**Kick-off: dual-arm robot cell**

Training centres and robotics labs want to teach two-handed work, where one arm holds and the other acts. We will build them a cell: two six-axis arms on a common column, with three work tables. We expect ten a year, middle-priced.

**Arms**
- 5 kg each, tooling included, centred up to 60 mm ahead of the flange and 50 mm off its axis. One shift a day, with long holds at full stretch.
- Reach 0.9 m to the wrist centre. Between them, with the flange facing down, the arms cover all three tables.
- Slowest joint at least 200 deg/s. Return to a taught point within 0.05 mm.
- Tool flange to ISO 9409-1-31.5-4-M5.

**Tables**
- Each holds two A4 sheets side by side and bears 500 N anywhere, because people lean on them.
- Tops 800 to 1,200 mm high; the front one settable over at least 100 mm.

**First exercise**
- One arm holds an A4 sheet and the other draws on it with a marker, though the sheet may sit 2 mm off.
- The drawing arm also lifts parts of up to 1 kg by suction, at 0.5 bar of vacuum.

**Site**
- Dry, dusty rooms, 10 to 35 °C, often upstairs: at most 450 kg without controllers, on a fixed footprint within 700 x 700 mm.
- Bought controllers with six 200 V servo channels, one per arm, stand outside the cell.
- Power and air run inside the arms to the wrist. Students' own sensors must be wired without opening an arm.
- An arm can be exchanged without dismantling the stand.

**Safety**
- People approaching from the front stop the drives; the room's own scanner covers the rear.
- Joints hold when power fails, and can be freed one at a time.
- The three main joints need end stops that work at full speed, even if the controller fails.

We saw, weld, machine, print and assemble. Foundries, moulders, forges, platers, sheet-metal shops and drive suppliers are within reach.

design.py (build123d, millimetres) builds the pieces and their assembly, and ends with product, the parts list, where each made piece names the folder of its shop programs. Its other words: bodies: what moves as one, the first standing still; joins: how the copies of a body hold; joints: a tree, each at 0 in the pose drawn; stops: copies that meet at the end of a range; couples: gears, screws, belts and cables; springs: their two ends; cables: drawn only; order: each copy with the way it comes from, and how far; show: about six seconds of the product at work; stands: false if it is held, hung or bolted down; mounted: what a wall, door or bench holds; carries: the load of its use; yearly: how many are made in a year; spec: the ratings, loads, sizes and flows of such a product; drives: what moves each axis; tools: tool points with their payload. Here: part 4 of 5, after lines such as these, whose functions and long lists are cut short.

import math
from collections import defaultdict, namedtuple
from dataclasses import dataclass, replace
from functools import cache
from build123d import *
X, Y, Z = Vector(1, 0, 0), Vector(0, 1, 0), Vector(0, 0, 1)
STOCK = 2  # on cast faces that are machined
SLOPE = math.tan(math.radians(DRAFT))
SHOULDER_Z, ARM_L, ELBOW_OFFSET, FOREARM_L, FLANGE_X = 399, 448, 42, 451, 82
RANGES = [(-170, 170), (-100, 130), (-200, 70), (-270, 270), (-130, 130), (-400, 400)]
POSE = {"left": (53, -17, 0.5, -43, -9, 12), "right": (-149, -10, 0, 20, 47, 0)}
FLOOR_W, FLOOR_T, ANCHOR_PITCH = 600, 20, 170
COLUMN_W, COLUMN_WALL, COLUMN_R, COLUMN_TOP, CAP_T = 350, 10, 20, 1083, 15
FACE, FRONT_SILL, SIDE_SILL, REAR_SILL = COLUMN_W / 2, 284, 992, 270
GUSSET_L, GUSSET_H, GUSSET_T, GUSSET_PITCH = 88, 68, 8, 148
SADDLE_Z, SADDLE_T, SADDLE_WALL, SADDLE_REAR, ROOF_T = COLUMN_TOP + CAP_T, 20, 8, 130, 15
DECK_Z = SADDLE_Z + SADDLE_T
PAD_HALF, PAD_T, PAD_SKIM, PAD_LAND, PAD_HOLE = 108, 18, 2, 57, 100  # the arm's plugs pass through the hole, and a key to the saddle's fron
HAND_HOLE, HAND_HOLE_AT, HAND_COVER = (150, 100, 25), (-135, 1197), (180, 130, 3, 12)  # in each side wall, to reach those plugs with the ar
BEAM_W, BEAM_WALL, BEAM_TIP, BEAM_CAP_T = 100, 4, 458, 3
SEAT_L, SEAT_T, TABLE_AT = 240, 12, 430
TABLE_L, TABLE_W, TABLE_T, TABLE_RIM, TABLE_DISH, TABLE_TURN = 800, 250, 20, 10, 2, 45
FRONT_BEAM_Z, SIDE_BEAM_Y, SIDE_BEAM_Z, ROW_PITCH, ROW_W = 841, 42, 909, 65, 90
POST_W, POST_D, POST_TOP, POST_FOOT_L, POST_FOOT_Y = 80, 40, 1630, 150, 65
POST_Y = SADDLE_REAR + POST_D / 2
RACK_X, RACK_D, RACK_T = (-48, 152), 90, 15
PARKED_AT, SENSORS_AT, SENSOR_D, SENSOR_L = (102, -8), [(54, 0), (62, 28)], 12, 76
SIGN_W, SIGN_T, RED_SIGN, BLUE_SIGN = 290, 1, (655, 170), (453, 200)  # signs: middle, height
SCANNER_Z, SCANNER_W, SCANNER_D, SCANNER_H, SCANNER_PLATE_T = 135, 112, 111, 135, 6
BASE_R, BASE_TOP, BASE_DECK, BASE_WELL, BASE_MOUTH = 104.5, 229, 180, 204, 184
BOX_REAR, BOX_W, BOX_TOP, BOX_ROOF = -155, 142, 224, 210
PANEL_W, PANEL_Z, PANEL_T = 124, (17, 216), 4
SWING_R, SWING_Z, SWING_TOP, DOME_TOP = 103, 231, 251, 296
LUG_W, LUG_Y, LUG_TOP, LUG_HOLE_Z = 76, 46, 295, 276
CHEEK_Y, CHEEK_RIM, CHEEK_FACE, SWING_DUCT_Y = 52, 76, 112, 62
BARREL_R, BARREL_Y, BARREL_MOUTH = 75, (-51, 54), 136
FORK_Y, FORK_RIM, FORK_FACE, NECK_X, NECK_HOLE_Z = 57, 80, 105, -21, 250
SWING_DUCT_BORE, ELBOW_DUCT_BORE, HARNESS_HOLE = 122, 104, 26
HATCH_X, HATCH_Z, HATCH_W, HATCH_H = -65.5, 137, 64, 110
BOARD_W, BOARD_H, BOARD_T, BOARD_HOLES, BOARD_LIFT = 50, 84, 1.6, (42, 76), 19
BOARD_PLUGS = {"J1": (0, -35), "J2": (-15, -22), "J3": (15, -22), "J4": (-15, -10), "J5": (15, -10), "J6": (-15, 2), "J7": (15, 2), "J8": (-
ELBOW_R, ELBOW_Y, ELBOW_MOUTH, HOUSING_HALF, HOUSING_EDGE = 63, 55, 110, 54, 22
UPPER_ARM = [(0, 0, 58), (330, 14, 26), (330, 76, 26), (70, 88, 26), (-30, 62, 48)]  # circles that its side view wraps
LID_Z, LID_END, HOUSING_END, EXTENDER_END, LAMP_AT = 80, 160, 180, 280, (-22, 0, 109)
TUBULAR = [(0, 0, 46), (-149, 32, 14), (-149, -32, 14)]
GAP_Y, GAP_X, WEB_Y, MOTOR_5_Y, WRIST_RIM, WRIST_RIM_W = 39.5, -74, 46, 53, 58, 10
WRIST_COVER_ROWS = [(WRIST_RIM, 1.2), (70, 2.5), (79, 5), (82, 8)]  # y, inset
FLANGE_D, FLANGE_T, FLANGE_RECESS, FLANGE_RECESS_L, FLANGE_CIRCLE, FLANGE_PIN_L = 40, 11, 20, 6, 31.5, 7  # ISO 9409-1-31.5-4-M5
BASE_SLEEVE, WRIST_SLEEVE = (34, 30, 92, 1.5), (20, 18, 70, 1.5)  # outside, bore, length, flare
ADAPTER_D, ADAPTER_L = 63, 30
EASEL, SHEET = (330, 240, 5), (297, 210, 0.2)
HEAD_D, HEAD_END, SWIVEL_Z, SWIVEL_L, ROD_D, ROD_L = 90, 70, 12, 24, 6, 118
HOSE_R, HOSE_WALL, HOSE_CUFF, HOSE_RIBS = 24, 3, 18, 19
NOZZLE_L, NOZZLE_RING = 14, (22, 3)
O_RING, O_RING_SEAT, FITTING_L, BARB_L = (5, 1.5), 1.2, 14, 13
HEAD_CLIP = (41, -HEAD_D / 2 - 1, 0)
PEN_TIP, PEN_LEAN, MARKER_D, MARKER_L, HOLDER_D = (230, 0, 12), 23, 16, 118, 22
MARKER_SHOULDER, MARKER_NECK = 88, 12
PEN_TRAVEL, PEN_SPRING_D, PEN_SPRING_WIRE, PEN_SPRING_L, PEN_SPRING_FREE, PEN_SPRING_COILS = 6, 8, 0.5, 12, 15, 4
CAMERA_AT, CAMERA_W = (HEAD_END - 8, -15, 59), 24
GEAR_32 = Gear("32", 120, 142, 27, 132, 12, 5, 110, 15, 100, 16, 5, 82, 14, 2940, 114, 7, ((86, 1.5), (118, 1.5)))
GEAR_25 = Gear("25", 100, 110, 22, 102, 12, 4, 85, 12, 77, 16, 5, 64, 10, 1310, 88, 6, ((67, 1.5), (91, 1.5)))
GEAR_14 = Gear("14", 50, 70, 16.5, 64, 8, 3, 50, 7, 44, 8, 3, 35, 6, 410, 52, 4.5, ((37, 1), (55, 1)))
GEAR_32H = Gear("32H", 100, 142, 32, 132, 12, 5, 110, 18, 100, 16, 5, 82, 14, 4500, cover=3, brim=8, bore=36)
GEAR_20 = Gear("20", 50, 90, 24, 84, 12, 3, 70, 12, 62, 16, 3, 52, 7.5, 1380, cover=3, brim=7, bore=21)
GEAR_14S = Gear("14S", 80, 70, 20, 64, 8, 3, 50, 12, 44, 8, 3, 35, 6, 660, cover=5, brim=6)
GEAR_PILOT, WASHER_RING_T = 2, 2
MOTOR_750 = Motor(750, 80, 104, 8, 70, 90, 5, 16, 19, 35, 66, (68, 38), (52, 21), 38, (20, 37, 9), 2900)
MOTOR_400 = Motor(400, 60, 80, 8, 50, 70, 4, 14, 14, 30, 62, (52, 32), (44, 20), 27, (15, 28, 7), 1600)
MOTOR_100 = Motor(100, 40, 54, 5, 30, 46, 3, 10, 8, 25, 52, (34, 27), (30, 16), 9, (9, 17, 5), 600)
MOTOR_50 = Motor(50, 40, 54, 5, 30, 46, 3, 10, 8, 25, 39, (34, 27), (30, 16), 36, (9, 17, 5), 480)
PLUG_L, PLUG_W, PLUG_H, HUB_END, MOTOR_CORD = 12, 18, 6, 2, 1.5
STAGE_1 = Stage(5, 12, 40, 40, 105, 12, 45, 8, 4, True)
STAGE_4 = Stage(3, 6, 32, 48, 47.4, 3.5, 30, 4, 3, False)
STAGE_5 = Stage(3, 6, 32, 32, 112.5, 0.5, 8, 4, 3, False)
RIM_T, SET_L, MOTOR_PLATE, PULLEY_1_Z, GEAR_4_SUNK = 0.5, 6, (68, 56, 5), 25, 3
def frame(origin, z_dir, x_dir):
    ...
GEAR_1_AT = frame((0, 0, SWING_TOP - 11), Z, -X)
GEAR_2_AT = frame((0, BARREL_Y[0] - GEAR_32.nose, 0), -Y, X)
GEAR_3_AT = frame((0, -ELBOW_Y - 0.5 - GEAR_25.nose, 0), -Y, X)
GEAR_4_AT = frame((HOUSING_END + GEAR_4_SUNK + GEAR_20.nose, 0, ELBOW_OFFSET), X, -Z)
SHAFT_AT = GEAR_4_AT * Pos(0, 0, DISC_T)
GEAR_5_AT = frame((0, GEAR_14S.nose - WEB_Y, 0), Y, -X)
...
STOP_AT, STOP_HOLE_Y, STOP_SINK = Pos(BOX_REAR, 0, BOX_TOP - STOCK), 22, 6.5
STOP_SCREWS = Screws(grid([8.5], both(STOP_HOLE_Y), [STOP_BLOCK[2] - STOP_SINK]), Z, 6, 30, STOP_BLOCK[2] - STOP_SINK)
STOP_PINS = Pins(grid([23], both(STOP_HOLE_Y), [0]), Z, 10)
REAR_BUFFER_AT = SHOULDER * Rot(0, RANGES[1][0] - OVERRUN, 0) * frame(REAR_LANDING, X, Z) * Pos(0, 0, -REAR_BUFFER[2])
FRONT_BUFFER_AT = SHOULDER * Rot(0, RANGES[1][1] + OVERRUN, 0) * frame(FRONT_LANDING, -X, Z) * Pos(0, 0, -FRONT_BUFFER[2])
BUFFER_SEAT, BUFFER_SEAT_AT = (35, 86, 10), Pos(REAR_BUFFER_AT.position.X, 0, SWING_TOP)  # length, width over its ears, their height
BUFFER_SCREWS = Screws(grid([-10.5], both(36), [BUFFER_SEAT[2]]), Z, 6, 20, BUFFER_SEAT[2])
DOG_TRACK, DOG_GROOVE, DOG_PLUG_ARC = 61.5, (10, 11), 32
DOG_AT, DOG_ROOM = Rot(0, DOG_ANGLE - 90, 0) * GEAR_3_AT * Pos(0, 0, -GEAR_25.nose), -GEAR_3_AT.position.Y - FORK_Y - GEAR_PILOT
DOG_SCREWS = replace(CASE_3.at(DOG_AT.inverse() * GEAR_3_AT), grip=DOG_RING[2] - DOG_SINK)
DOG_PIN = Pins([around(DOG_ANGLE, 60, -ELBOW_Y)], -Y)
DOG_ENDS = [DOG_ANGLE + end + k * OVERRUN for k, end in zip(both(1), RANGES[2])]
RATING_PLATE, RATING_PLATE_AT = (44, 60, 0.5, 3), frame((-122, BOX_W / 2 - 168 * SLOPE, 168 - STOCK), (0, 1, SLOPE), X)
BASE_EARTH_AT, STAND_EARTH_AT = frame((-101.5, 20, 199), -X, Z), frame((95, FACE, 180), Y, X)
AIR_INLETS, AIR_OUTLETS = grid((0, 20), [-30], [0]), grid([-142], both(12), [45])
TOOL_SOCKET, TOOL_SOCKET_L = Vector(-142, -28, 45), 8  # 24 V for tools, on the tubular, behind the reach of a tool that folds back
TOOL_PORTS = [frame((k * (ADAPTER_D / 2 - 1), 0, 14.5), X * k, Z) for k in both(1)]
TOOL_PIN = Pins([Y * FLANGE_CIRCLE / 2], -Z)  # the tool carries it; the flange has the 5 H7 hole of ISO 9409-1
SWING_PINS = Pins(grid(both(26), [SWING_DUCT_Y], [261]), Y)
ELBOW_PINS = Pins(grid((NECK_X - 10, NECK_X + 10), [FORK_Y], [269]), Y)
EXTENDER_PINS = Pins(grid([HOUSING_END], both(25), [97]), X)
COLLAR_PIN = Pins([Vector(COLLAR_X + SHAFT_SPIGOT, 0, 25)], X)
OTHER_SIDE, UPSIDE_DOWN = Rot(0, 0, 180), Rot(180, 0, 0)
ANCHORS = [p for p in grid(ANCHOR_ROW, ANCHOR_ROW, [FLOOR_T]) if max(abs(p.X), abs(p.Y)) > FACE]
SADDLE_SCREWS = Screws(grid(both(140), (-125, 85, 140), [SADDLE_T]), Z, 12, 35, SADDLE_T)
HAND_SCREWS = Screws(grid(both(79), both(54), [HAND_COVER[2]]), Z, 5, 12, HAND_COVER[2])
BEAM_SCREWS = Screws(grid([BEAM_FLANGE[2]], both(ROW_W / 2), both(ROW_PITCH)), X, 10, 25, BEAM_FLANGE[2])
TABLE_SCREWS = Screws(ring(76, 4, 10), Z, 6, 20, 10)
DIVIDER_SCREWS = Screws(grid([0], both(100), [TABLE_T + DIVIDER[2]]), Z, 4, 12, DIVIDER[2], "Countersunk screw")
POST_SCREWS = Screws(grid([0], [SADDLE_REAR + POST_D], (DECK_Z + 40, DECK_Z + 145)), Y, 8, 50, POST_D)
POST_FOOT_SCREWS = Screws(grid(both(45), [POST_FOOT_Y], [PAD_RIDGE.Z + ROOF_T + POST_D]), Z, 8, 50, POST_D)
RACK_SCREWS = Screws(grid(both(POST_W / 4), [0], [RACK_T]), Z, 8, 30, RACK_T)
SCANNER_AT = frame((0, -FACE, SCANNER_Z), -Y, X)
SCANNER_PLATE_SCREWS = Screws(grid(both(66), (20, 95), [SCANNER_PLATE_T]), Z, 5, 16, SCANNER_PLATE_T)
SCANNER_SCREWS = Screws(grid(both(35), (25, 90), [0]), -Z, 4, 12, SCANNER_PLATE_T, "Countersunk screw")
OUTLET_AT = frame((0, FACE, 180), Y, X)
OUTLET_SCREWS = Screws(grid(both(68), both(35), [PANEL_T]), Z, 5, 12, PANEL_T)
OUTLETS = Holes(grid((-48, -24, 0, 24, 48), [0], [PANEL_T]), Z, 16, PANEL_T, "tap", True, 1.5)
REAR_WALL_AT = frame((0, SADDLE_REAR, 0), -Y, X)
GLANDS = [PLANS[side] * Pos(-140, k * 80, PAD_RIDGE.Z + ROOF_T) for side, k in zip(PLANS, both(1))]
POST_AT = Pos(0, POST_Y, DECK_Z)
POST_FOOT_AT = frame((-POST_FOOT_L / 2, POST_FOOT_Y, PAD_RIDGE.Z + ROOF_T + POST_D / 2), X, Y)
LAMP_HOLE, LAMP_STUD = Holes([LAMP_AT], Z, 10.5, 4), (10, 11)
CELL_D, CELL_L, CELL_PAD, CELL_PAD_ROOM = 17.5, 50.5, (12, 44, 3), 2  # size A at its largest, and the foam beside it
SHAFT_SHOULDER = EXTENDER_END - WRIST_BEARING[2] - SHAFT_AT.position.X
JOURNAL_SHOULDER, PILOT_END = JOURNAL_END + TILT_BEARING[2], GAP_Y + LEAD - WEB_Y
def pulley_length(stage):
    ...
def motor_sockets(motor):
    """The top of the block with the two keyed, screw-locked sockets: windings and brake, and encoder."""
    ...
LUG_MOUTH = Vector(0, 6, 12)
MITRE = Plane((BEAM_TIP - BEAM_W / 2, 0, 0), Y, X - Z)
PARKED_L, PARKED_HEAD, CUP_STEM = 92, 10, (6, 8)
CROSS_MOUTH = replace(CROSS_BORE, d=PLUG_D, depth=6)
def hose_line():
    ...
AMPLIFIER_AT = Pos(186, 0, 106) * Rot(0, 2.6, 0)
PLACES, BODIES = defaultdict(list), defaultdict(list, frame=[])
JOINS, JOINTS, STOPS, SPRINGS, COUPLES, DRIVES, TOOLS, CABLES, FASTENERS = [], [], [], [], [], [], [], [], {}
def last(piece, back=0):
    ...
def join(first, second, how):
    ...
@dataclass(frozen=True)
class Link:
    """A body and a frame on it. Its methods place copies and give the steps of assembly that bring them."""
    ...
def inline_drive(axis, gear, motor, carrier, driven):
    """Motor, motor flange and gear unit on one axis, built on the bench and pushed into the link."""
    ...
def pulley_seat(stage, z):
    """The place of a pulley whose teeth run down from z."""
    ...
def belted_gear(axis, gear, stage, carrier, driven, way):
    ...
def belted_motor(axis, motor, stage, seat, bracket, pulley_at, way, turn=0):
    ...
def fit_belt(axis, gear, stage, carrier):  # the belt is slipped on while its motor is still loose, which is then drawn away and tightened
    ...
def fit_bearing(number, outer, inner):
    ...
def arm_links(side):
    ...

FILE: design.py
def build_base(axis, base, swing):
    gear, stop = base * GEAR_1_AT, base * STOP_AT
    steps = base.fit("Base") + belted_gear(axis, GEAR_32H, STAGE_1, gear, swing * GEAR_1_AT, Z) + gear.screw(CASE_1)
    steps += (base * BASE_EARTH_AT).hold("Earth lug", EARTH_SCREW) + (base * RATING_PLATE_AT).fit("Rating plate", Z, 20, glue="Base")
    steps += belted_motor(axis, MOTOR_750, STAGE_1, base * MOTOR_1_AT, "Base motor bracket", pulley_seat(STAGE_1, PULLEY_1_Z), Y)
    steps += base.washers(BRACKET_1_SCREWS) + base.screw(BRACKET_1_SCREWS) + fit_belt(axis, GEAR_32H, STAGE_1, gear)
    steps += stop.pin(STOP_PINS, "Base") + stop.hold("Stop block", STOP_SCREWS)
    for k in both(1):
        flank = (STOP_BLOCK[0] - STOP_PAD[0] / 2, k * STOP_TONGUE / 2, STOP_BLOCK[2] - STOP_PAD[1] / 2)
        steps += (stop * frame(flank, Y * k, X)).fit("Stop pad", Z, 20, glue="Stop block")
    steps += (base * Pos(0, 0, BASE_TOP)).fit("Base seal", press="Base")
    steps += swing.group(swing.body, swing.dowelled("Swing", output_pin(GEAR_32H).at(GEAR_1_AT), output_pin(GEAR_32).at(SHOULDER * GEAR_2_AT)))
    steps += (swing * GEAR_1_AT).washers(OUT_1) + (swing * GEAR_1_AT).screw(OUT_1)
    return steps + (swing * Pos(0, 0, SWING_TOP)).fit("Base sleeve", Z, 340, glue="Swing")


def fasten_output(output, gear, screws):
    return (output * Pos(0, 0, screws.grip - WASHER_RING_T)).fit(f"Washer ring {gear.size}") + output.screw(screws)


def build_shoulder(axis, swing, lower):
    gear, output = lower * GEAR_2_AT, swing * SHOULDER * GEAR_2_AT
    steps = (swing * BUFFER_SEAT_AT).hold("Buffer seat", BUFFER_SCREWS) + (swing * REAR_BUFFER_AT).fit("Rear buffer", Z, 40, glue="Buffer seat")
    steps += (swing * FRONT_BUFFER_AT).fit("Front buffer", Z, 40, glue="Swing")
    arm = lower.dowelled("Lower arm", output_pin(GEAR_25).at(ELBOW * GEAR_3_AT))
    arm += lower.post("Shoulder harness post", Z * (BARREL_POST.thread + 0.5), Y * 25, Z * 80)
    arm += inline_drive(axis, GEAR_32, MOTOR_750, gear, output) + gear.screw(CASE_2)
    arm += (lower * frame((0, BARREL_Y[1], 0), Y, X)).fit("Shoulder seal", press="Lower arm")
    steps += lower.group(lower.body, arm, Y) + fasten_output(output, GEAR_32, OUT_2) + swing.stop_up(SHOULDER_PORT, "Swing")
    steps += swing.pin(SWING_PINS, "Swing") + swing.fit("Swing cable housing", Y) + swing.screw(SWING_DUCT_SCREWS)
    return steps + (swing * frame((0, SWING_DUCT_Y, SHOULDER_Z), Y, X)).fit("Shoulder edge guard", glue="Swing cable housing")


def build_elbow(axis, lower, upper):
    gear, output, steps = upper * GEAR_3_AT, lower * ELBOW * GEAR_3_AT, []
    for k, end in zip(both(1), DOG_ENDS):
        plug = lower * ELBOW * frame((0, -FORK_Y - DOG_GROOVE[1] * (k > 0), 0), Y * k, around(end, 1, 0))
        steps += plug.fit("Stop plug", Z * k, 30, glue="Lower arm")
    housing = upper.fit("Housing") + upper.post("Elbow harness post", Z * (HOUSING_POST.thread + 0.5), Y * 20, Z * 90)
    housing += inline_drive(axis, GEAR_25, MOTOR_400, gear, output) + upper.pin(DOG_PIN, "Housing") + (upper * DOG_AT).hold("Stop dog", DOG_SCREWS)
    housing += (upper * frame((0, ELBOW_Y, 0), Y, X)).fit("Elbow seal", press="Housing")
    steps += upper.group(upper.body, housing, Y) + fasten_output(output, GEAR_25, OUT_3) + lower.stop_up(ELBOW_PORT, "Lower arm")
    steps += lower.pin(ELBOW_PINS, "Lower arm") + lower.fit("Elbow cable housing", Y) + lower.screw(ELBOW_DUCT_SCREWS)
    return steps + (lower * frame((0, FORK_Y, ARM_L), Y, X)).fit("Elbow edge guard", glue="Elbow cable housing")


def build_forearm(axis, upper, tubular):
    gear, seat, rolled = upper * GEAR_4_AT, upper * MOTOR_4_AT, tubular * WRIST.inverse()
    shaft, bearing = rolled * SHAFT_AT, SHAFT_AT * Pos(0, 0, SHAFT_SHOULDER)
    unit = upper.fit("Extender") + belted_gear(axis, GEAR_20, STAGE_4, gear, rolled * GEAR_4_AT, -Z) + gear.screw(CASE_4)
    unit += belted_motor(axis, MOTOR_100, STAGE_4, seat, "Forearm motor bracket", pulley_seat(STAGE_4, MOTOR_100.shaft_l), -Z, 90)
    unit += seat.washers(BRACKET_4_SCREWS) + seat.screw(BRACKET_4_SCREWS) + fit_belt(axis, GEAR_20, STAGE_4, gear)
    pressed = shaft.dowelled("Wrist shaft", COLLAR_PIN.at(SHAFT_AT.inverse() * WRIST)) + fit_bearing(6812, upper * bearing, rolled * bearing)
    unit += shaft.group(f"{axis} shaft", pressed) + shaft.screw(SHAFT_SCREWS) + (shaft * Pos(0, 0, SHAFT_SCREWS.grip)).fit("Wrist sleeve", glue="Wrist shaft")
    join("Bearing 6812 outer", "Extender", "glue")  # retaining compound
    join("Bearing 6812 inner", "Wrist shaft", "press")
    steps = upper.pin(EXTENDER_PINS, "Housing") + upper.group(f"{axis} extender", unit, X) + upper.screw(EXTENDER_SCREWS)
    steps += tubular.fit("Tubular", X) + tubular.screw(COLLAR_SCREWS)
    steps += tubular.stop_up(replace(COLLAR_SCREWS, spots=[(GAP_X, p.Y, p.Z) for p in COLLAR_SCREWS.spots]), "Tubular")
    steps += tubular.step([(tubular * Pos(p)).place("Bulkhead fitting") for p in AIR_OUTLETS], Z)
    return steps + (tubular * Pos(TOOL_SOCKET)).fit("Tool socket")  # its own leads go in first, and later join encoder 5's at the plug


def build_wrist(axis, tubular, tilt):
    gear, seat = tubular * GEAR_5_AT, tubular * MOTOR_5_AT
    steps = tilt.group(tilt.body, tilt.dowelled("Tilt", output_pin(GEAR_14S).at(GEAR_5_AT)), X)
    steps += belted_gear(axis, GEAR_14S, STAGE_5, gear, tilt * GEAR_5_AT, -Z) + gear.screw(CASE_5) + (tilt * GEAR_5_AT).screw(OUT_5)
    pulley_at = Pos(0, 0, MOTOR_100.shaft_l - pulley_length(STAGE_5)) * Rot(0, 180, 0)
    steps += belted_motor(axis, MOTOR_100, STAGE_5, seat, "Wrist motor plate", pulley_at, Z)
    return steps + seat.screw(PLATE_5_SCREWS) + fit_belt(axis, GEAR_14S, STAGE_5, gear)


def build_flange(axis, tilt, flange):
    gear, output = tilt * GEAR_6_AT, flange * GEAR_6_AT
    steps = inline_drive(axis, GEAR_14, MOTOR_50, gear, output) + gear.fit("Nose cap") + gear.screw(CASE_6)
    steps += output.group(flange.body, output.dowelled("Tool flange", output_pin(GEAR_14))) + output.screw(OUT_6)
    TOOLS.append({"on": last("Tool flange"), "at": point(flange.at, X * FLANGE_X), "payload_kg": 5})
    face = output * Pos(0, 0, FLANGE_T)
    steps += face.group(f"{axis} adapter", face.fit("Tool adapter") + face.pin(TOOL_PIN, "Tool adapter")) + face.screw(TOOL_SCREWS)
    return steps + (face * Pos(0, 0, ADAPTER_L - O_RING_SEAT / 2)).fit("O ring")


def fit_trunnion(side, tubular, tilt):
    """The trunnion takes its bearing on the bench, against the shoulder. The two are slipped over the leads of motor 6 before it is plugged, and then slide in."""
    trunnion, seat = tubular * TRUNNION_AT, TRUNNION_AT * Pos(0, 0, JOURNAL_SHOULDER) * UPSIDE_DOWN
    steps = trunnion.fit("Trunnion") + fit_bearing(6808, tilt * seat, tubular * seat)
    join("Bearing 6808 inner", "Trunnion", "press")
    return trunnion.group(f"{side} trunnion", steps) + trunnion.screw(TRUNNION_SCREWS)


def fit_arm_harness(side, base, swing, lower, upper):
    """It is made up and tested on the bottom cover, and drawn in from below with its plugs one behind the other.
    The largest, the coupling's half of 22, goes first through the sleeve of 30 and the holes of 26. All its grips open."""
    panel, bottom = base * PANEL_AT, base * BOTTOM_AT
    cover, plate_steps = base.fit("Bottom cover"), panel.fit("Connector plate")
    for name, (x, y, _, _) in SOCKETS.items():
        cover += (bottom * Pos(x, y)).fit(name)
    for name, (x, y, _, _) in SWITCHES.items():
        plate_steps += (panel * Pos(x, y, PANEL_T)).fit(name)
    cover += bottom.step([(bottom * Pos(p)).place("Air inlet") for p in AIR_INLETS], Z)
    cover += base.post("Base harness post", X * 40) + (base * BASE_POST.at).tie(BASE_POST.d, "Base harness post")
    steps = bottom.group(f"{side} bottom cover", cover) + base.screw(BOTTOM_SCREWS) + panel.group(f"{side} rear plate", plate_steps) + panel.screw(PANEL_SCREWS)
    steps += swing.clamp(*SWING_CLAMP) + (lower * BARREL_POST.at).tie(BARREL_POST.d, "Shoulder harness post")
    return steps + lower.clamp(*ELBOW_CLAMP) + (upper * HOUSING_POST.at).tie(HOUSING_POST.d, "Elbow harness post")


def fit_wrist_harness(side, upper, tubular, tilt):
    """From under the lid, its four motor plugs (9 x 12) pass the sleeve of 18 one after the other, and then the two air tubes.
    The split bush is put round it inside the tubular. With the coupling parted, belt 4 comes off over its end."""
    bush, guide, clamp = tubular * BUSH_AT, tilt * GUIDE_AT, upper * COUPLING_CLAMP[1]
    steps = bush.along(bush.fit("Harness bush", press="Tubular"), Z * (BUSH_L + 5.5), X * 120)
    steps += guide.fit("Tilt cable guide", snap="Stator 50W") + (guide * GUIDE_CRADLE).tie(TILT_BUNDLE_D, "Tilt cable guide")
    steps += fit_trunnion(side, tubular, tilt) + tubular.clamp(*WRIST_CLAMP) + upper.clamp(*COIL_CLAMP)
    _, y, z = clamp_middle(*COUPLING_CLAMP)
    coupling = clamp.fit(f"Harness clamp {COUPLING_D}") + (upper * frame((0, y, z), X, Y)).fit("Harness coupling", clamp=f"Harness clamp {COUPLING_D}")
    return steps + clamp.group(f"{side} coupling", coupling) + clamp.screw(CLAMP_SCREW)


def close_arm(side, swing, lower, upper, tubular):
    """The board and the covers."""
    hatch, lamp = lower * HATCH_AT, upper * Pos(LAMP_AT)
    board = hatch.fit("Board hatch") + (hatch * frame((CELL_D / 2 + CELL_PAD_ROOM, 0, CELL_PAD[0] / 2 + 1), -X, Z)).fit("Battery pad", X, glue="Board hatch")
    board += (hatch * Pos(0, 0, CELL_D / 2) * Rot(90, 0, 0)).fit("Battery", Y)
    board += (hatch * Pos(0, 0, BOARD_LIFT)).fit("Encoder board") + hatch.screw(BOARD_SCREWS)
    steps = hatch.group(f"{side} board", board, -Z) + hatch.screw(HATCH_SCREWS)
    for way, cover in ((X, "Swing front cover"), (-X, "Swing rear cover")):
        screws = replace(DOME_SCREWS, spots=[p for p in DOME_SCREWS.spots if p.dot(way) > 0])
        steps += swing.along(swing.fit(cover), Z * 24, way * 150) + swing.along(swing.screw(screws), Z * 45, way * 150)
    for flank in (swing, swing * OTHER_SIDE):
        steps += flank.fit("Swing cover", Y) + flank.screw(SWING_COVER_SCREWS)
    for k, cover in ((-1, "Elbow gear cover"), (1, "Elbow cable cover")):
        steps += lower.fit(cover, Y * k) + lower.screw(ELBOW_COVER_SCREWS[k])
    for flank in (tubular, tubular * UPSIDE_DOWN):
        steps += flank.fit("Wrist cover", Y) + flank.screw(WRIST_COVER_SCREWS)
    lid = upper.fit("Housing lid") + lamp.fit("Lamp") + (lamp * Pos(0, 0, -LAMP_HOLE.depth) * UPSIDE_DOWN).fit("Lamp nut")
    return steps + upper.group(f"{side} lid", lid) + upper.screw(LID_SCREWS)


def build_arm(side):
    links = LINKS[side]
    steps, base = [], links[0]
    for k, build in enumerate((build_base, build_shoulder, build_elbow, build_forearm, build_wrist, build_flange)):
        steps += build(f"{side} {k + 1}", links[k], links[k + 1])
    steps += fit_arm_harness(side, *links[:4]) + fit_wrist_harness(side, *links[3:6])
    steps = base.group(f"{side} arm", steps + close_arm(side, *links[1:5]))
    for p in FOOT_SCREWS.spots:
        bolt = replace(FOOT_SCREWS, spots=[p])
        steps += base.along(base.washers(bolt) + base.screw(bolt), Z * 110, Y * math.copysign(90, p.Y))
    return steps


def build_easel(flange):
    face = flange * Pos(FLANGE_X, 0, 0) * TOOL_AT
    board = face * Pos(0, 0, ADAPTER_L)
    steps = [step for port in TOOL_PORTS for step in (face * port).fit("Air fitting", Z, 30)]
    steps += board.fit("Drawing board") + face.screw(EASEL_SCREWS) + (board * Pos(0, 0, EASEL[2])).fit("Paper")
    for edge in (board, board * OTHER_SIDE):
        for x in both(135):
            steps += (edge * Pos(x, EASEL[1] / 2)).fit("Binder clip", Y, 40, clamp="Drawing board")
    return steps

def fit_marker(holder):
    pen, spring, side = Link("pen", holder.at), holder * Pos(0, 0, -PEN_SPRING_L), holder * PEN_SCREW_AT
    steps = side.fit("Insert M3", Z, 20, press="Pen holder") + spring.fit("Pen spring") + pen.fit("Marker") + side.screw(PEN_SCREW)
    JOINTS.append({"name": "pen", "type": "slide", "on": holder.body, "moves": pen.body, "at": point(pen.at, Z * MARKER_SHOULDER / 2), "axis": turned(pen.at, -Z), "range": [0, PEN_TRAVEL]})
    STOPS.extend({"joint": "pen", "at": at, "between": [last("Marker"), last(piece)]} for at, piece in ((0, f"Screw M{PEN_SCREW.m}x{PEN_SCREW.length}"), (PEN_TRAVEL, "Pen holder")))
    SPRINGS.append({"copy": last("Pen spring"), "from": spring.spot(0, 0, 0), "to": pen.spot(0, 0, 0)})
    return steps


def build_hose_tool(flange):
    tool, line = flange * Pos(FLANGE_X, 0, 0), hose_line()
    tip = tool * frame((HEAD_END, 0, SWIVEL_Z), X, Y)
    steps = (tool * TOOL_AT * TOOL_PORTS[0]).screw(Screws([(0, 0, 0)], Z, 5, 6, 0, "Set screw"))  # shuts the spare port, with sealant
    steps += (tool * TOOL_AT * TOOL_PORTS[1]).fit("Vacuum fitting", Z, 30) + tool.fit("Tool head", X) + (tool * TOOL_AT).screw(HEAD_SCREWS)
    steps += tool.stop_up(CROSS_MOUTH, "Tool head")
    steps += (tool * frame(CAMERA_AT, X, Y)).fit("Camera", glue="Tool head") + tip.fit("Swivel", glue="Tool head") + tip.fit("Pen rod", glue="Swivel")
    steps += tool.fit("Pen holder", X, glue="Pen rod") + fit_marker(tool * MARKER_AT)
    along = [(k + 0.6) / HOSE_RIBS for k in range(HOSE_RIBS)]
    hose = [tool.place("Hose")] + [(tool * Plane(line @ u, z_dir=line % u).location).place("Hose rib") for u in along]
    join("Hose", "Tool head", "glue")
    nozzle = tool * Plane(line @ 1, z_dir=line % 1).location
    steps += tool.step(hose, Y) + nozzle.fit("Hose nozzle", glue="Hose") + nozzle.o_ring(NOZZLE_RING, NOZZLE_L, -1, Z)
    join("O ring 22x3", "Hose nozzle", "glue")
    return steps


STAND = Link("frame", Location())


def build_column():
    steps = STAND.fit("Floor plate") + STAND.fit("Column", weld="Floor plate")
    for turn in range(0, 360, 90):
        for y in (-GUSSET_PITCH, 0, GUSSET_PITCH):
            steps += (STAND * Rot(0, 0, turn) * frame((FACE, y + GUSSET_T / 2, FLOOR_T), -Y, X)).fit("Gusset", X + Y, weld="Floor plate, Column")
    steps += (STAND * Pos(0, 0, COLUMN_TOP)).fit("Column cap", weld="Column")
    return steps + STAND.step([(STAND * Pos(p)).place("Anchor") for p in ANCHORS], Z, 60)


def build_saddle():
    floor = STAND * Pos(0, 0, SADDLE_Z)
    steps = floor.fit("Saddle floor") + (STAND * REAR_WALL_AT).fit("Rear wall", Y, weld="Saddle floor")
    for side, k, front in (("left", -1, "Front wall"), ("right", 1, "Window wall")):
        pad = STAND * PADS[side]
        for wall, flank in ((front, -k), ("Side wall", k)):
            y = PAD_HALF if flank > 0 else SADDLE_WALL - PAD_HALF
            steps += (STAND * PLANS[side] * frame((0, y, 0), -Y, X)).fit(wall, Y, 220, weld="Saddle floor")
        steps += (pad * frame((PAD_HALF - SADDLE_WALL, 0, -PAD_T - NOSE_PLATE_H / 2), X, Y)).fit("Nose plate", Y, weld=f"{front}, Side wall")
        steps += (pad * Pos(0, 0, -PAD_T)).fit("Pad", weld=f"{front}, Side wall, Nose plate")
    steps += (STAND * Pos(0, 0, PAD_RIDGE.Z)).fit("Roof", weld="Front wall, Window wall, Side wall, Rear wall")
    steps += STAND.step([(STAND * at).place("Gland") for at in GLANDS], Z)
    JOINS.append([last("Roof"), last("Side wall", 1), "weld"])
    for n, pad in enumerate(PADS.values(), 1):
        for p in DOWELS:
            steps += (STAND * pad * Pos(p - Z * 13)).fit("Dowel 6x20")
            JOINS.append([last("Dowel 6x20"), f"Pad-{n}", "press"])
    return STAND.group("saddle", steps) + floor.screw(SADDLE_SCREWS)


def close_saddle():
    """Each arm hangs in two round slings, at its base and its waist, until its four bolts are tight. Then it is plugged through the hand hole."""
    x, z = HAND_HOLE_AT
    covers = [STAND * plan * frame((x, k * PAD_HALF, z), Y * k, X) for k, plan in zip(both(1), PLANS.values())]
    return [step for cover in covers for step in cover.hold("Hand hole cover", HAND_SCREWS)]


def table_top(k):
    place, turn = BEAMS[k]
    return STAND * place * Pos(TABLE_AT, 0, BEAM_W / 2 + SEAT_T + TABLE_T) * Rot(0, 0, turn)


COMPUTER_AT = Pos(-328, 54, -TABLE_DISH) * Rot(0, 0, 90)


def build_tables():
    steps = (STAND * frame((0, -FACE, FRONT_BEAM_Z + ROW_PITCH), -Y, X)).fit("Rail plate")
    for k, (place, _) in enumerate(BEAMS):
        beam, table = STAND * place, table_top(k) * Pos(0, 0, -TABLE_T)
        welded = beam.fit("Beam") + (beam * TOOL_AT).fit("Beam flange", -Z, weld="Beam") + (beam * MITRE.location).fit("Beam cap", weld="Beam")
        welded += (beam * Pos(TABLE_AT, 0, BEAM_W / 2)).fit("Table seat", weld="Beam")
        steps += beam.group(f"beam {k + 1}", welded, X) + beam.screw(BEAM_SCREWS if k else replace(BEAM_SCREWS, length=30))
        steps += table.fit("Table", Z, 60) + table.screw(TABLE_SCREWS) + table_top(k).fit("Divider") + table.screw(DIVIDER_SCREWS)
    dish = table_top(0) * Pos(0, 0, -TABLE_DISH)
    lying = dish * frame((48, -4, MARKER_D / 2), (0.9, -0.4, 0), Z)
    for piece, at, n in (("Paper", dish * Pos(-225, 0), 1), ("Marker", dish * Pos(62, 20), 1), ("Marker", lying, 1), ("Computer", table_top(1) * COMPUTER_AT, 2)):
        steps += at.fit(piece, Z, 40)
        JOINS.append([last(piece), f"Table-{n}", "rests"])
    return steps


RACK_TOP = STAND * Pos(0, POST_Y, POST_TOP + RACK_T)


def build_fittings():
    rack, parked, scanner = RACK_TOP * Pos(0, 0, -RACK_T), RACK_TOP * Pos(*PARKED_AT), STAND * SCANNER_AT
    steps = (STAND * POST_FOOT_AT).fit("Roof rail", Y) + STAND.screw(POST_FOOT_SCREWS)
    steps += (STAND * POST_AT).fit("Post", Y) + STAND.screw(POST_SCREWS) + rack.fit("Tool rack") + rack.screw(RACK_SCREWS)
    steps += parked.fit("Suction tool", rests="Tool rack") + (parked * Pos(0, 0, -PARKED_L)).fit("Suction cup", -Z, 30, glue="Suction tool")
    for at in SENSORS_AT:
        steps += (RACK_TOP * Pos(*at)).fit("Rack sensor")
    for sign, (z, _) in (("Red sign", RED_SIGN), ("Blue sign", BLUE_SIGN)):
        steps += (STAND * frame((0, -FACE, z), -Y, X)).fit(sign, glue="Column")
    for sill in (STAND * Pos(0, -FACE, FRONT_SILL), STAND * frame((-FACE, 15, SIDE_SILL), Z, -Y), STAND * Pos(0, FACE, REAR_SILL) * OTHER_SIDE):
        steps += sill.along(sill.fit("Edge trim", clamp="Column"), Z * 12, -Y * 60)
    outlet = STAND * OUTLET_AT
    steps += outlet.hold("Outlet plate", OUTLET_SCREWS) + (STAND * STAND_EARTH_AT).hold("Earth lug", EARTH_SCREW)
    steps += outlet.step([(outlet * Pos(p)).place("Outlet socket") for p in OUTLETS.spots], Z)
    unit = scanner.fit("Scanner plate") + scanner.step([scanner.place(part) for part in ("Scanner", "Scanner hood", "Scanner display")], Z) + scanner.screw(SCANNER_SCREWS)
    return steps + scanner.group("scanner", unit) + scanner.screw(SCANNER_PLATE_SCREWS)


# Clips for the right arm's outer cables: link, place, the piece under it, and which copy of that, counted back from the last.
# The left arm has all but the tool's and the shoulder's second, which would stand in the way of the right arm's hose. Its cable comes in the box.
CLIPS = [
    (0, STOP_AT * frame((10, 0, STOP_BLOCK[2]), Z, -Y), "Stop block", 0),
    (0, frame((-132, 200 * SLOPE - BOX_W / 2, 200 - STOCK), (0, -1, SLOPE), (0, -SLOPE, -1)), "Base", 0),
    (1, frame((22, CHEEK_FACE, 322), Y, (0.3, 0, 1)), "Swing cover", 1),
    (1, frame((-28, CHEEK_FACE, 432), Y, (-1, 0, -0.6)), "Swing cover", 1),
    (2, frame((-44, FORK_FACE, 425), Y, Z), "Elbow cable cover", 0),
    (3, frame((UPPER_ARM[3][0], 0, sum(UPPER_ARM[3][1:])), Z, X), "Housing lid", 0),
    (4, frame((-88, -45, 45 * SLOPE - TUBULAR[0][2]), (0, -SLOPE, -1), X), "Tubular", 0),
    (6, Pos(FLANGE_X, 0, 0) * frame(HEAD_CLIP, -Y, Z), "Tool head", 0),
]
EJECTOR_AT = frame((-82, WRIST_COVER_ROWS[-1][0], 10), Y, (1, 0, -0.7))
# On the flank of the right upper arm: piece, x, z, slant of its lead, the casting under it.
PROBES = [("Strain gauge", 160, 0, 35, "Housing"), ("Lead holder", 218, 45, 45, "Extender"), ("Strain gauge", 122, 52, 25, "Housing"), ("Lead holder", 162, 64, 25, "Housing"), ("Vibration sensor", 260, 62, 150, "Extender")]


# The bow of the left arm's two hoses beside its wrist, and at which of these points they are tied together. From the second tie on it follows the tilt.
HOSE_BOW = [(-128, -94, -4), (-76, -110, -30), (-25, -144, -49), (10, -166, -98), (35, -152, -118), (55, -105, -110)]
HOSE_TIES, AIR_HOSE_D = (2, 4), 6


def bow_stations(tubular, tilt):
    """Frames along the bow: the hoses run along x, and lie side by side along y."""
    bow, stations = [Vector(p) for p in HOSE_BOW], []
    ways = [(b - a).normalized() for a, b in zip(bow, bow[1:])]
    for k, (p, before, after) in enumerate(zip(bow, ways[:1] + ways, ways + ways[-1:])):
        carrier = tubular if k < HOSE_TIES[1] else Link(tilt.body, tubular.at)
        stations.append(carrier * frame(p, (before + after).cross(Z), before + after))
    return stations


def tie_hoses(tubular, tilt):
    stations = bow_stations(tubular, tilt)
    return [{"put": [stations[k].place("Hose tie") for k in HOSE_TIES], "in_place": "tied"}]


def on_flank(upper, k):
    _, x, z, slant, _ = PROBES[k]
    return upper * frame((x, HOUSING_HALF, z), Y, X) * Rot(0, 0, -slant)


def fit_clips(links, clips, arms_back=0):
    """arms_back: 1 for the left arm, whose pieces come before the right arm's."""
    steps = []
    for k, at, under, back in clips:
        steps += (links[k] * at).fit("Cable clip", Z, 40)
        JOINS.append([last("Cable clip"), last(under, back + arms_back * len(PLACES[under]) // 2), "glue"])
    return steps


def build_dress(links):
    steps = links[3].fit("Amplifier", glue="Extender") + (links[4] * EJECTOR_AT).fit("Ejector")
    JOINS.append([last("Ejector"), last("Wrist cover", 1), "glue"])
    steps += fit_clips(links, CLIPS)
    for k, (piece, *_, under) in enumerate(PROBES):
        steps += on_flank(links[3], k).fit(piece, Z, 40, glue=under)
    return steps


LINKS = {side: arm_links(side) for side in POSE}
ORDER = build_column() + build_saddle() + build_tables() + build_fittings() + build_arm("left") + build_arm("right") + close_saddle()
ORDER += build_easel(LINKS["left"][6]) + build_hose_tool(LINKS["right"][6]) + build_dress(LINKS["right"])
ORDER += fit_clips(LINKS["left"], CLIPS[:3] + CLIPS[4:-1], 1) + tie_hoses(*LINKS["left"][4:6])


# ---------------------------------------------------------------- cables
# The inner harness has no jackets: each lead is a loose bunch of fine-stranded FEP cores, 1.6 across at most, greased, in an open braid.
# Only the data pairs are twisted, each under a served screen. The rolling loops bend a core to 16 diameters at the least
# M1 to M6 feed the motors and their brakes, E1 to E6 the encoders; T joins the board to the signal socket, A1 and A2 carry air, L feeds the lamp.
# E5 also takes 24 V to the tool socket.
LEADS = {"M1": 7, "M2": 7, "M3": 6, "M4": 5, "M5": 5, "M6": 5, **{f"E{k}": 4 for k in range(1, 7)}, "T": 7, "A1": 4, "A2": 4, "L": 3}
BEND, CORE_D, TUBE_D, BLUE = 3, 1.5, 4, "#2f5fd0 plastic"  # the least radius of a bend that lies still, in diameters
BRAIDS = {"M": "orange rubber", "E": "green rubber", "T": "grey rubber", "A": BLUE, "L": "black rubber"}
# How the leads lie side by side in each stretch, within the bores of its clamps.
LAYS = {
    "trunk": {"T": (-2.5, -5), "M2": (-1.4, 5.5), "M3": (4, -4.7), "M4": (1, -0.1), "M5": (6.6, 0.1), "M6": (4.6, 4.7), "E1": (-6.4, 3.2), "A1": (-6.9, -1.7), "A2": (-3.5, 0.4)},
    "arm": {"M3": (3.3, -4.4), "M4": (-1.6, -1.9), "M5": (6, 0.4), "M6": (3.6, 4.8), "E3": (-0.4, 2.5), "E4": (-4.3, 4.9), "E5": (-0.6, 6.5), "E6": (-1.4, -6.4), "A1": (-6, -2.5), "A2": (-6.3, 1.5), "L": (2, -0.1)},
    "wrist": {"M5": (3.5, -2), "M6": (2.8, 2.9), "E5": (-1.5, 4.3), "E6": (-0.2, -4.5), "A1": (-3.7, -2.6), "A2": (-4.3, 1.4)},
    "tilt": {"M6": (2, 0), "E6": (-2.5, 0)},
}
# Coils: radius, pitch, turns. Of the vacuum tube and the camera's cable, behind the hose; of the left arm's hoses, behind the board; at axes 4 and 5
VACUUM_COIL, CAMERA_COIL, HOSE_COIL, ROLL_COIL, TILT_COIL = (12, 4.4, 8), (15.5, 5.6, 12), (25, 7, 1), (26, 13.5, 3.375), (24, 6.5, 1.5)
CAMERA_COIL_AT, ROLL_COIL_X = frame((-28, -69.5, -30), X, Y), 67.5
SPARE_TURN, SPARE_TURN_AT = (21, 3, 1), frame((-38, FORK_FACE + 2, 394), Y, Z)  # of a sensor's lead, at the elbow's clip


def cable(d, spots, finish="black rubber"):
    ways = [(b[1] - a[1]).normalized() for a, b in zip(spots, spots[1:])]
    ways = [(a + b).normalized() for a, b in zip(ways[:1] + ways, ways + ways[-1:])]
    CABLES.append({"d": d, "finish": finish, "through": [[body, p, way] for (body, p), way in zip(spots, ways)]})


def run(link, *points):
    return [link.spot(*p) for p in points]


def bent(corners, r):
    """A way through corners that are rounded to the radius r, on the body of the last."""
    line = FilletPolyline(*[p for _, p in corners], radius=r).wire()
    steps = math.ceil(line.length / 10)
    spots = [(corners[-1][0], line @ (k / steps)) for k in range(steps + 1)]
    return spots if spots[0][1] == corners[0][1] else spots[::-1]


def onward(way, d, ahead, corners):
    """Continues a way: straight ahead, and then round the corners."""
    (_, before), (body, end) = way[-2:]
    return way + bent([way[-1], (body, end + (end - before).normalized() * ahead), *corners], BEND * d)[1:]


def coil(r, pitch, turns, start=0):
    return [Vector(r, 0, pitch * k / 12).rotate(Axis.Z, start + 30 * k) for k in range(round(12 * turns) + 1)]


def eased_coil(r, pitch, turns):
    """A coil about z that is entered and left along z, and ends on the side of +x."""
    arc, height = math.tau * r * turns, pitch * turns
    unrolled = bent(run(STAND, (-arc, -r, 0), (-arc, 0, 0), (0, height, 0), (0, height + r, 0)), r + 2)
    return [Vector(r, 0, p.Y).rotate(Axis.Z, math.degrees(p.X / r)) for _, p in unrolled]


def strands(lay, middle, across, ending=None):
    """The ways of leads that lie u across and v beside the middle of their bundle. It twists evenly until `across` has become `ending`."""
    frames = []
    for k in range(len(middle)):
        along = (middle[min(k + 1, len(middle) - 1)][1] - middle[max(k - 1, 0)][1]).normalized()
        across = (across - along * across.dot(along)).normalized()
        frames.append((across, along.cross(across)))
    twist = math.atan2(ending.dot(frames[-1][1]), ending.dot(across)) if ending else 0
    ways = {name: [] for name in lay}
    for k, ((body, p), (across, beside)) in enumerate(zip(middle, frames)):
        c, s = (f(twist * k / (len(middle) - 1)) for f in (math.cos, math.sin))
        for name, (u, v) in lay.items():
            ways[name].append((body, p + across * (u * c - v * s) + beside * (u * s + v * c)))
    return ways


def pair(way, across):
    for colour, core in strands({"red": (-CORE_D / 2, 0), "black": (CORE_D / 2, 0)}, way, across).items():
        cable(CORE_D, core, f"{colour} rubber")


def rolling_loop(still, moving, angle, lowest, r, y, inner_r, post):
    """At axes 2 and 3 the harness lies round the motor as a U: one leg under the cover, one in the link, up to its post.
    The U's bend rolls at half the joint's speed, so the length is the same over the whole range, with 10 degrees of leg to spare."""
    x, post_y, z = post.at.position
    bearing, post_r, half = math.degrees(math.atan2(x, z)), math.hypot(x, z), (y - post_y) / 2
    turn = bearing - 10 + (angle + lowest) / 2
    spots = run(still, *[around(90 + (turn - 90) * k / 12, r, y) for k in range(1, 12)])
    for k in range(13):
        t = math.pi * k / 12
        link, back = (still, 0) if k < 7 else (moving, angle)
        spots += run(link, around(turn - back - math.degrees(2 * half * math.sin(t) / (r + inner_r)), r + (inner_r - r) * k / 12, y - half + half * math.cos(t)))
    spots += run(moving, *[around(turn - angle + (bearing + angle - turn) * k / 5, inner_r + (post_r - inner_r) * math.sin(math.pi * k / 10) ** 2, post_y) for k in range(1, 5)])
    return spots + run(moving * post.at, (0, 0, 0), X * 5)


def trunk_ways(side, base, swing, lower):
    """From the base's post to the shoulder's. A loose turn in the base leaves axis 1 540 mm: 315 degrees a metre."""
    y, z = clamp_middle(*SWING_CLAMP).Y, LUG_HOLE_Z - (HARNESS_HOLE - TRUNK_D) / 2
    turn = bent(run(base, Z * 78, Z * 104, (-8, -58, 110), (56, -50, 115), (56, 50, 122), (-8, 58, 127), Z * 133, Z * (SWING_TOP - BASE_SLEEVE[2])), 28)
    below = strands(LAYS["trunk"], run(base * BASE_POST.at, -X * 5) + turn + run(swing, Z * 180, Z * 220), turned(base.at, -X), turned(swing.at, Y))
    middle = bent(run(swing, Z * 236, Z * z, (0, y, z), (0, y, 322), (47, 94, 372), (47, 94, SHOULDER_Z)), 24.5)
    middle += rolling_loop(swing * SHOULDER, lower, POSE[side][1], RANGES[1][0], 47, 94, 54.5, BARREL_POST)
    return {name: below[name] + way for name, way in strands(LAYS["trunk"], middle, turned(swing.at, Y)).items()}


def arm_ways(side, lower, upper):
    """From the waist to the elbow's post; the wrist's leads go on to the coupling."""
    y, z = clamp_middle(*ELBOW_CLAMP).Y, NECK_HOLE_Z - (HARNESS_HOLE - ARM_BUNDLE_D) / 2
    middle = bent(run(lower, (NECK_X, 0, 212), (NECK_X, 0, z), (NECK_X, y, z), (NECK_X, y, 316), (42, 91, 405), (42, 91, ARM_L)), 22)
    middle += rolling_loop(lower * ELBOW, upper, POSE[side][2], RANGES[2][0], 42, 91, 42, HOUSING_POST)
    _, y, z = clamp_middle(*COUPLING_CLAMP)
    riser = bent(run(upper * HOUSING_POST.at, X * 5, X * 43) + run(upper, (61, y, z), (COUPLING_X[1], y, z)), 21.5)
    wrist = {name: LAYS["arm"][name] for name in LAYS["wrist"]}
    return strands(LAYS["arm"], middle, turned(lower.at, Y)) | strands(wrist, middle + riser[1:], turned(lower.at, Y))


def wrist_ways(upper, tubular):
    """From the coupling to the bush. A coil over motor 4 winds and unwinds, and leaves axis 4 770 mm: 350 degrees a metre."""
    (_, y0, z0), (x, y, z) = clamp_middle(*COUPLING_CLAMP), clamp_middle(*COIL_CLAMP)
    middle = bent(run(upper, (COUPLING_X[0], y0, z0), (-42, y0, z0), (-42, y, z), (x + 5, y, z)), 24) + run(upper, (20, y + 6, z))
    middle += run(upper * frame((ROLL_COIL_X, 0, ELBOW_OFFSET + ROLL_COIL[0]), X, -Z), *eased_coil(*ROLL_COIL))
    middle += run(upper, (150, 0, ELBOW_OFFSET), (170, 0, ELBOW_OFFSET)) + run(tubular, X * -238) + run(tubular * BUSH_AT, -Z * BUSH_L, -Z)
    return strands(LAYS["wrist"], middle, turned(upper.at, -Z), turned(tubular.at, -Z))


def tilt_ways(tubular, tilt):
    """From the tubular's clamp to the tilt's tie. A coil round the axis, under the cover, leaves axis 5 430 mm: 300 degrees a metre."""
    (x, y, _), (r, pitch, turns) = clamp_middle(*WRIST_CLAMP), TILT_COIL
    middle = bent(run(tubular, (-104, y, 0), (x + 14, y, 0), (-26, WRIST_RIM - 1, r), (0, WRIST_RIM, r)), 17)
    middle += run(tubular * frame((0, WRIST_RIM, 0), Y, Z), *coil(*TILT_COIL))[1:-1]
    middle += bent(run(tubular, (0, WRIST_RIM + pitch * turns, -r), (-50, 72, -32), (-50, 74.5, 10), (0, 75, 0), (0, 56, 0)), 17)
    middle += run(tilt * GUIDE_AT * GUIDE_CRADLE, X * CRADLE_X[1], X * CRADLE_X[0])
    return strands(LAYS["tilt"], middle, turned(tubular.at, Z), turned(tilt.at, Z))


def wire_arm(side, base, swing, lower, upper, tubular, tilt, _):
    trunk, arm, wrist, cheek_way = trunk_ways(side, base, swing, lower), arm_ways(side, lower, upper), wrist_ways(upper, tubular), tilt_ways(tubular, tilt)
    bottom, panel, board = base * BOTTOM_AT, base * PANEL_AT, lower * HATCH_AT * Pos(0, 0, BOARD_LIFT + BOARD_T)
    inline = lambda link, gear: link * Pos(0, 0, -gear.length - gear.floor)
    seats = [base * MOTOR_1_AT, inline(lower * GEAR_2_AT, GEAR_32), inline(upper * GEAR_3_AT, GEAR_25), upper * MOTOR_4_AT, tubular * MOTOR_5_AT, inline(tilt * GEAR_6_AT, GEAR_14)]
    motors = (MOTOR_750, MOTOR_750, MOTOR_400, MOTOR_100, MOTOR_100, MOTOR_50)

    def on_motor(name):
        k = int(name[1]) - 1
        return run(seats[k] * Pos(motor_sockets(motors[k])), (LEADS[name] / 2 * (k < 5), PLUG_W / 4 * (1 if name[0] == "M" else -1), 0))

    def on_socket(socket, x, y, rise):
        return run(bottom * Pos(*SOCKETS[socket][:2], -SOCKET_L), (x, y, -rise), (x, y, 0))

    def to_board(way, name, plug, ahead, *loop):
        """By a service loop: with it the hatch comes 80 mm or more out of the arm, still plugged."""
        x, y = BOARD_PLUGS[plug]
        return onward(way, LEADS[name], ahead, run(lower, *loop) + run(board, (x, y, BEND * LEADS[name] + 4), (x, y, 0)))

    def lay(name, way, *rest):
        cable(LEADS[name], onward(way, LEADS[name], *rest) if rest else way, BRAIDS[name[0]])

    def through_arm(name, start):
        way = onward(trunk[name][::-1], LEADS[name], 13, start)[::-1]
        if name not in arm:
            return way
        body, neck = arm[name][0]
        return onward(way, LEADS[name], 14, [(body, neck + turned(lower.at, step)) for step in ((22, 12, -90), (22, 0, -44), (0, 0, -12), (0, 0, 0))]) + arm[name][1:]

    pins = dict(zip(("M2", "M3", "M4", "M5", "M1", "M6"), ring(20, 6, start=0)))
    ways = {name: through_arm(name, on_socket("Motor socket", pin.X, pin.Y, 13)) for name, pin in pins.items() if name != "M1"}
    for k, inlet in enumerate(AIR_INLETS, 1):
        ways[f"A{k}"] = through_arm(f"A{k}", run(bottom * Pos(inlet), -Z * (INLET_L + 10), -Z * INLET_L))
    for name, plug in (("E3", "J4"), ("E4", "J5"), ("E5", "J6"), ("E6", "J7"), ("L", "J9")):
        y, z = BOARD_PLUGS[plug][0], BOARD_PLUGS[plug][1] + HATCH_Z
        ways[name] = to_board(arm[name][::-1], name, plug, 8, (-4, 2 * y, 178), (2, 2 * y, z - 42), (-29, 1.6 * y, z - 42))[::-1]
    for name in wrist:
        lay(name, ways[name])

    lay("T", to_board(through_arm("T", on_socket("Signal socket", -4, 0, 13)), "T", "J1", 15, (-12, 28, 100), (-12, 30, 190), (-20, -18, 190)))
    lay("M1", bent(on_socket("Motor socket", pins["M1"].X, pins["M1"].Y, 45)[::-1] + run(base, (-62, 43.5, 66)) + on_motor("M1"), BEND * LEADS["M1"]))
    lay("E1", to_board(trunk["E1"], "E1", "J2", 10, (-14, 14, 168), (-30, -8, 168))[::-1], 32, run(base, (-60, 42, 29), (-109.5, 42, 29)) + on_motor("E1"))
    lay("M2", ways["M2"], 13, run(lower, (34, 20, 50), (50, 22, 4.5), (43.5, 56, 4.5)) + on_motor("M2"))
    lay("E2", to_board(on_motor("E2") + run(lower, (42, 60, -4.5)), "E2", "J3", 16, (58, 36, 16), (36, 34, 48), (4, 33, 62), (2, 33, 165), (-30, 8, 165)))
    lay("M3", ways["M3"], 14, run(upper, (42, 28, 4.5), (35, 52, 4.5)) + on_motor("M3"))
    lay("E3", ways["E3"], 14, run(upper, (44, 30, -4.5), (34, 52, -4.5)) + on_motor("E3"))
    lay("M4", ways["M4"], 14, run(upper, (92, 30, 26), (92, -4.5, 18)) + on_motor("M4"))
    lay("E4", ways["E4"], 14, run(upper, (80, 34, 24), (80, 4.5, 17.5)) + on_motor("E4"))
    lay("L", ways["L"], 14, run(upper, (48, 4, 44), (44, 0, 72), (LAMP_AT[0], 0, 72), Vector(LAMP_AT) - Z * LAMP_STUD[1]))
    lay("M5", wrist["M5"], 11, run(tubular, (-134, 10, 25), (-117, 22, 23.5)) + on_motor("M5"))
    lay("E5", wrist["E5"], 10, run(tubular, (-134, 3, 25), (-108, 6, 23)) + on_motor("E5"))
    for name, leg in cheek_way.items():
        body, start = leg[0]
        corners = [(body, start + turned(tubular.at, step)) for step in ((-34, 0, 0), (0, 0, 0))]
        lay(name, onward(wrist[name], LEADS[name], 16, corners) + leg[1:] + on_motor(name))
    for k, outlet in enumerate(AIR_OUTLETS, 1):
        lay(f"A{k}", wrist[f"A{k}"], 13, run(tubular * Pos(outlet), -Z * (BARB_L + 8), -Z * BARB_L))
    # The tool socket's pair leaves E5 at its plug, and passes over it
    pair_24 = run(seats[4] * Pos(motor_sockets(MOTOR_100)), (1, 0, 0))
    pair_24 += run(tubular * Pos(TOOL_SOCKET), (29.5, 48, -23), (29.5, 40, -17), (29.5, 0, -17), (0, 0, -17), (0, 0, -TOOL_SOCKET_L))
    cable(2, bent(pair_24, 8))

    earth = on_socket("Motor socket", -13, -5, 10)[::-1] + run(base, (-70, 49, 23), (-124, 51, 23), (-124, 51, 160), (-147, 47, 184), (-149, 32, 198))
    cable(2.5, bent(earth, 8) + run(base * BASE_EARTH_AT, LUG_MOUTH + Z * 16, LUG_MOUTH), "#9db52a rubber")
    selector, button = (panel * Pos(*place[:2], PANEL_T) for place in SWITCHES.values())
    cable(5, bent(on_socket("Motor socket", -1, 0, 20)[::-1] + run(base, (-80, 32, 33)) + run(selector, (0, -27, -20), (0, -7, -20)), 15))
    pair(run(selector, (7, 0, -16), (36, 0, -16), (58, 0, -22), (70, 0, -19)) + run(button, -Z * 10), turned(panel.at, Y))
    pair(run(board * Pos(*BOARD_PLUGS["J8"]), (0, 0, 0), Z * 10) + run(lower * HATCH_AT, (-3, 44, 33), (0, 46, 20), (0, 38, 11), (0, CELL_L / 2, 10)), turned(board.at, X))


def air_outlet(tubular, k):
    return run(tubular * Pos(AIR_OUTLETS[k]), Z * FITTING_L, Z * 2 * FITTING_L)


def from_outlet(k):
    return run(STAND * OUTLET_AT * Pos(OUTLETS.spots[k]), (0, 0, -8), (0, 0, -40), (0, -40, -80))

def dress_right(base, swing, lower, upper, tubular, tilt, flange):
    """Sensor cables and air hoses on the outside, with a loop at each joint."""
    tool, box = flange * Pos(FLANGE_X, 0, 0), upper * AMPLIFIER_AT
    clips = [run((base, swing, lower, upper, tubular, tilt, flange)[k] * at, (-14, 0, 8), (14, 0, 8)) for k, at, _, _ in CLIPS]
    way = from_outlet(3) + run(STAND, (40, 30, COLUMN_TOP), (50, 25, DECK_Z + 30)) + run(STAND * GLANDS[1], -Z * 60, -Z * ROOF_T, Z * 24, Z * 30)
    way += run(base, (-168, 74, 50), (-168, 58, 110), (-168, 54, 170), (-165, 54, 222), (-152, 40, 249)) + clips[0] + run(base, (-143, -42, 254), (-138, -64, 246), (-133, -74, 228)) + clips[1]
    way += run(base, (-118, -90, 146), (-45, -106, 85), (10, -110, 58), (60, -100, 42), (112, -92, 44), (108, -82, 100), (53, -100, 146), (-10, -112, 178))
    way += run(swing, (118, 92, 228), (128, 104, 262), (104, 118, 288), (96, 132, 240), (48, 128, 204), (16, 120, 258)) + clips[2] + run(swing, (44, 119, 400), (24, 119, 452)) + clips[3]
    way += run(swing, (-92, 112, 390), (-128, 96, 334)) + run(lower, (-134, 66, -26), (-92, 44, 58), (-80, 40, 137), (-78, 50, 215), (-76, 100, 340)) + clips[4] + run(lower, (-62, 104, 480))
    way += run(upper, (-58, 64, 90), (-10, 30, 124), (36, 2, 123)) + clips[5] + run(box, (-75, 0, 16), (-48, 0, 16))
    cable(8, way)
    cable(2.5, run(lower * SPARE_TURN_AT, *coil(*SPARE_TURN)), "grey rubber")
    loop = run(upper, (205, -62, 95), (185, -63, 30), (130, -52, -58), (92, -34, -110), (92, -30, -152), (145, -30, -158), (205, -30, -106), (232, -40, -48))
    # 1300 mm of cable lie between the last two clips, most of it coiled. The ends of axes 5 and 6 together need 650.
    loop += run(tubular, (-150, -50, -62)) + clips[6] + run(tubular, (-20, -50, -84)) + run(tool * CAMERA_COIL_AT, *coil(*CAMERA_COIL)) + clips[7]
    loop += run(tool, (46, -56, 48), (48, -46, 82), (48, -22, 104), (62, -15, 118), (74, -15, 102))
    cable(5, run(box, (30, -28, 20), (30, -45, 16)) + loop + run(tool * Pos(CAMERA_AT), (CAMERA_W / 2, 0, CAMERA_W / 2)))
    for k, x in ((0, 38), (2, -30)):
        gauge, holder = on_flank(upper, k), on_flank(upper, k + 1)
        cable(2, run(gauge, (12, 0, 2), (20, 0, 2)) + run(holder, *[(u, 0, 2.1) for u in (-14, -8, 8, 14)]) + run(box, (x, 54, 0), (x, 40, 20), (x, 28, 22)))
    cable(3, run(on_flank(upper, 4), (13, 0, 4), (30, 0, 6)) + run(box, (10, 60, -8), (-10, 44, 24), (-12, 28, 28)), "grey rubber")
    ejector = tubular * EJECTOR_AT
    cable(AIR_HOSE_D, run(ejector, (-32, 0, 8), (-50, 0, 9)) + run(tubular, (-128, 78, 76), (-152, 34, 90)) + air_outlet(tubular, 0)[::-1], BLUE)
    cable(AIR_HOSE_D, run(ejector, (8, -20, 8), (8, -40, 9)) + run(tubular, (-84, 74, 76), (-126, 36, 90)) + air_outlet(tubular, 1)[::-1], BLUE)
    # 600 mm of coiled tube. Axis 6 winds 310 of it round the nose at the ends of its range, and axis 5 draws out 60 more.
    line = run(ejector, (32, 0, 8), (60, 0, 8)) + run(tilt, (42, 86, -34)) + run(tilt * Pos(FLANGE_X - 18, 54, -38), *coil(*VACUUM_COIL, 180))
    cable(TUBE_D, line + run(tool, (-20, 44, 3), (-6, 52, 3), (6, 60, 1)) + run(tool * TOOL_AT * TOOL_PORTS[1], Z * (FITTING_L + 7), Z * FITTING_L))


def dress_left(tubular, tilt, flange):
    """A spare turn gives each hose the length for the whole ranges of axes 5 and 6."""
    for k, z in enumerate(both(4)):
        loop = run(tubular, (-142, -46 + z, 76 + z), (-142, -86, 44 + z))
        loop += [station.spot(0, both(AIR_HOSE_D / 2)[k], 0) for station in bow_stations(tubular, tilt)]
        loop += run(flange * frame((66 + 14 * k, -45, -76), X, -Z), *coil(*HOSE_COIL))
        loop += run(flange, *([(84, -22, -78), (96, -48, -52), (96, -78, -26)], [(94, 20, -88), (96, 70, -40)])[k])
        cable(AIR_HOSE_D, air_outlet(tubular, k) + loop + run(flange * Pos(FLANGE_X, 0, 0) * TOOL_AT * TOOL_PORTS[k], Z * 2 * FITTING_L, Z * FITTING_L), BLUE)


def wire_stand():
    cable(6, run(STAND * SCANNER_AT, (44, SCANNER_H - 20, 16), (42, SCANNER_H + 5, 20), (22, 168, 8), (15, 166, -40)) + from_outlet(2)[::-1])
    for k, (x, behind, y) in enumerate(((-20, 95, 30), (20, 85, 0))):  # the computer's leads go round its case
        corners = run(table_top(1) * COMPUTER_AT, (x, 57.5, 16), (x, behind, 16), (60, behind, 16)) + run(STAND, (y - FACE - 60, y + 60, 1030))
        cable(6, bent(corners, BEND * 6) + run(STAND, (-FACE - 5, y, 1022), (40 - FACE, y, 1000), (60 - FACE, y, 900)) + from_outlet(k)[::-1])
    for k, (x, y) in zip(both(1), SENSORS_AT):
        way = run(RACK_TOP, (x, y, -SENSOR_L), (x, y, -100), (50, 20 + 3 * k, -132), (32, 28 + 2 * k, -160), (2 * k - 10, 24, -230), (-50, 22 + 2 * k, -270))
        way += run(STAND * GLANDS[0], *[(2 * k, 0, z) for z in (60, 28, -ROOF_T, -60)]) + run(STAND, (2 * k - 50, 25, DECK_Z + 30), (2 * k - 40, 30, COLUMN_TOP))
        cable(4, way + from_outlet(4)[::-1], "grey rubber")


for side, links in LINKS.items():
    wire_arm(side, *links)
dress_right(*LINKS["right"])
dress_left(*LINKS["left"][4:])
wire_stand()


# ---------------------------------------------------------------- parts list
WHITE, GREY = "#cfcec8 paint", "#bdbcb8 paint"
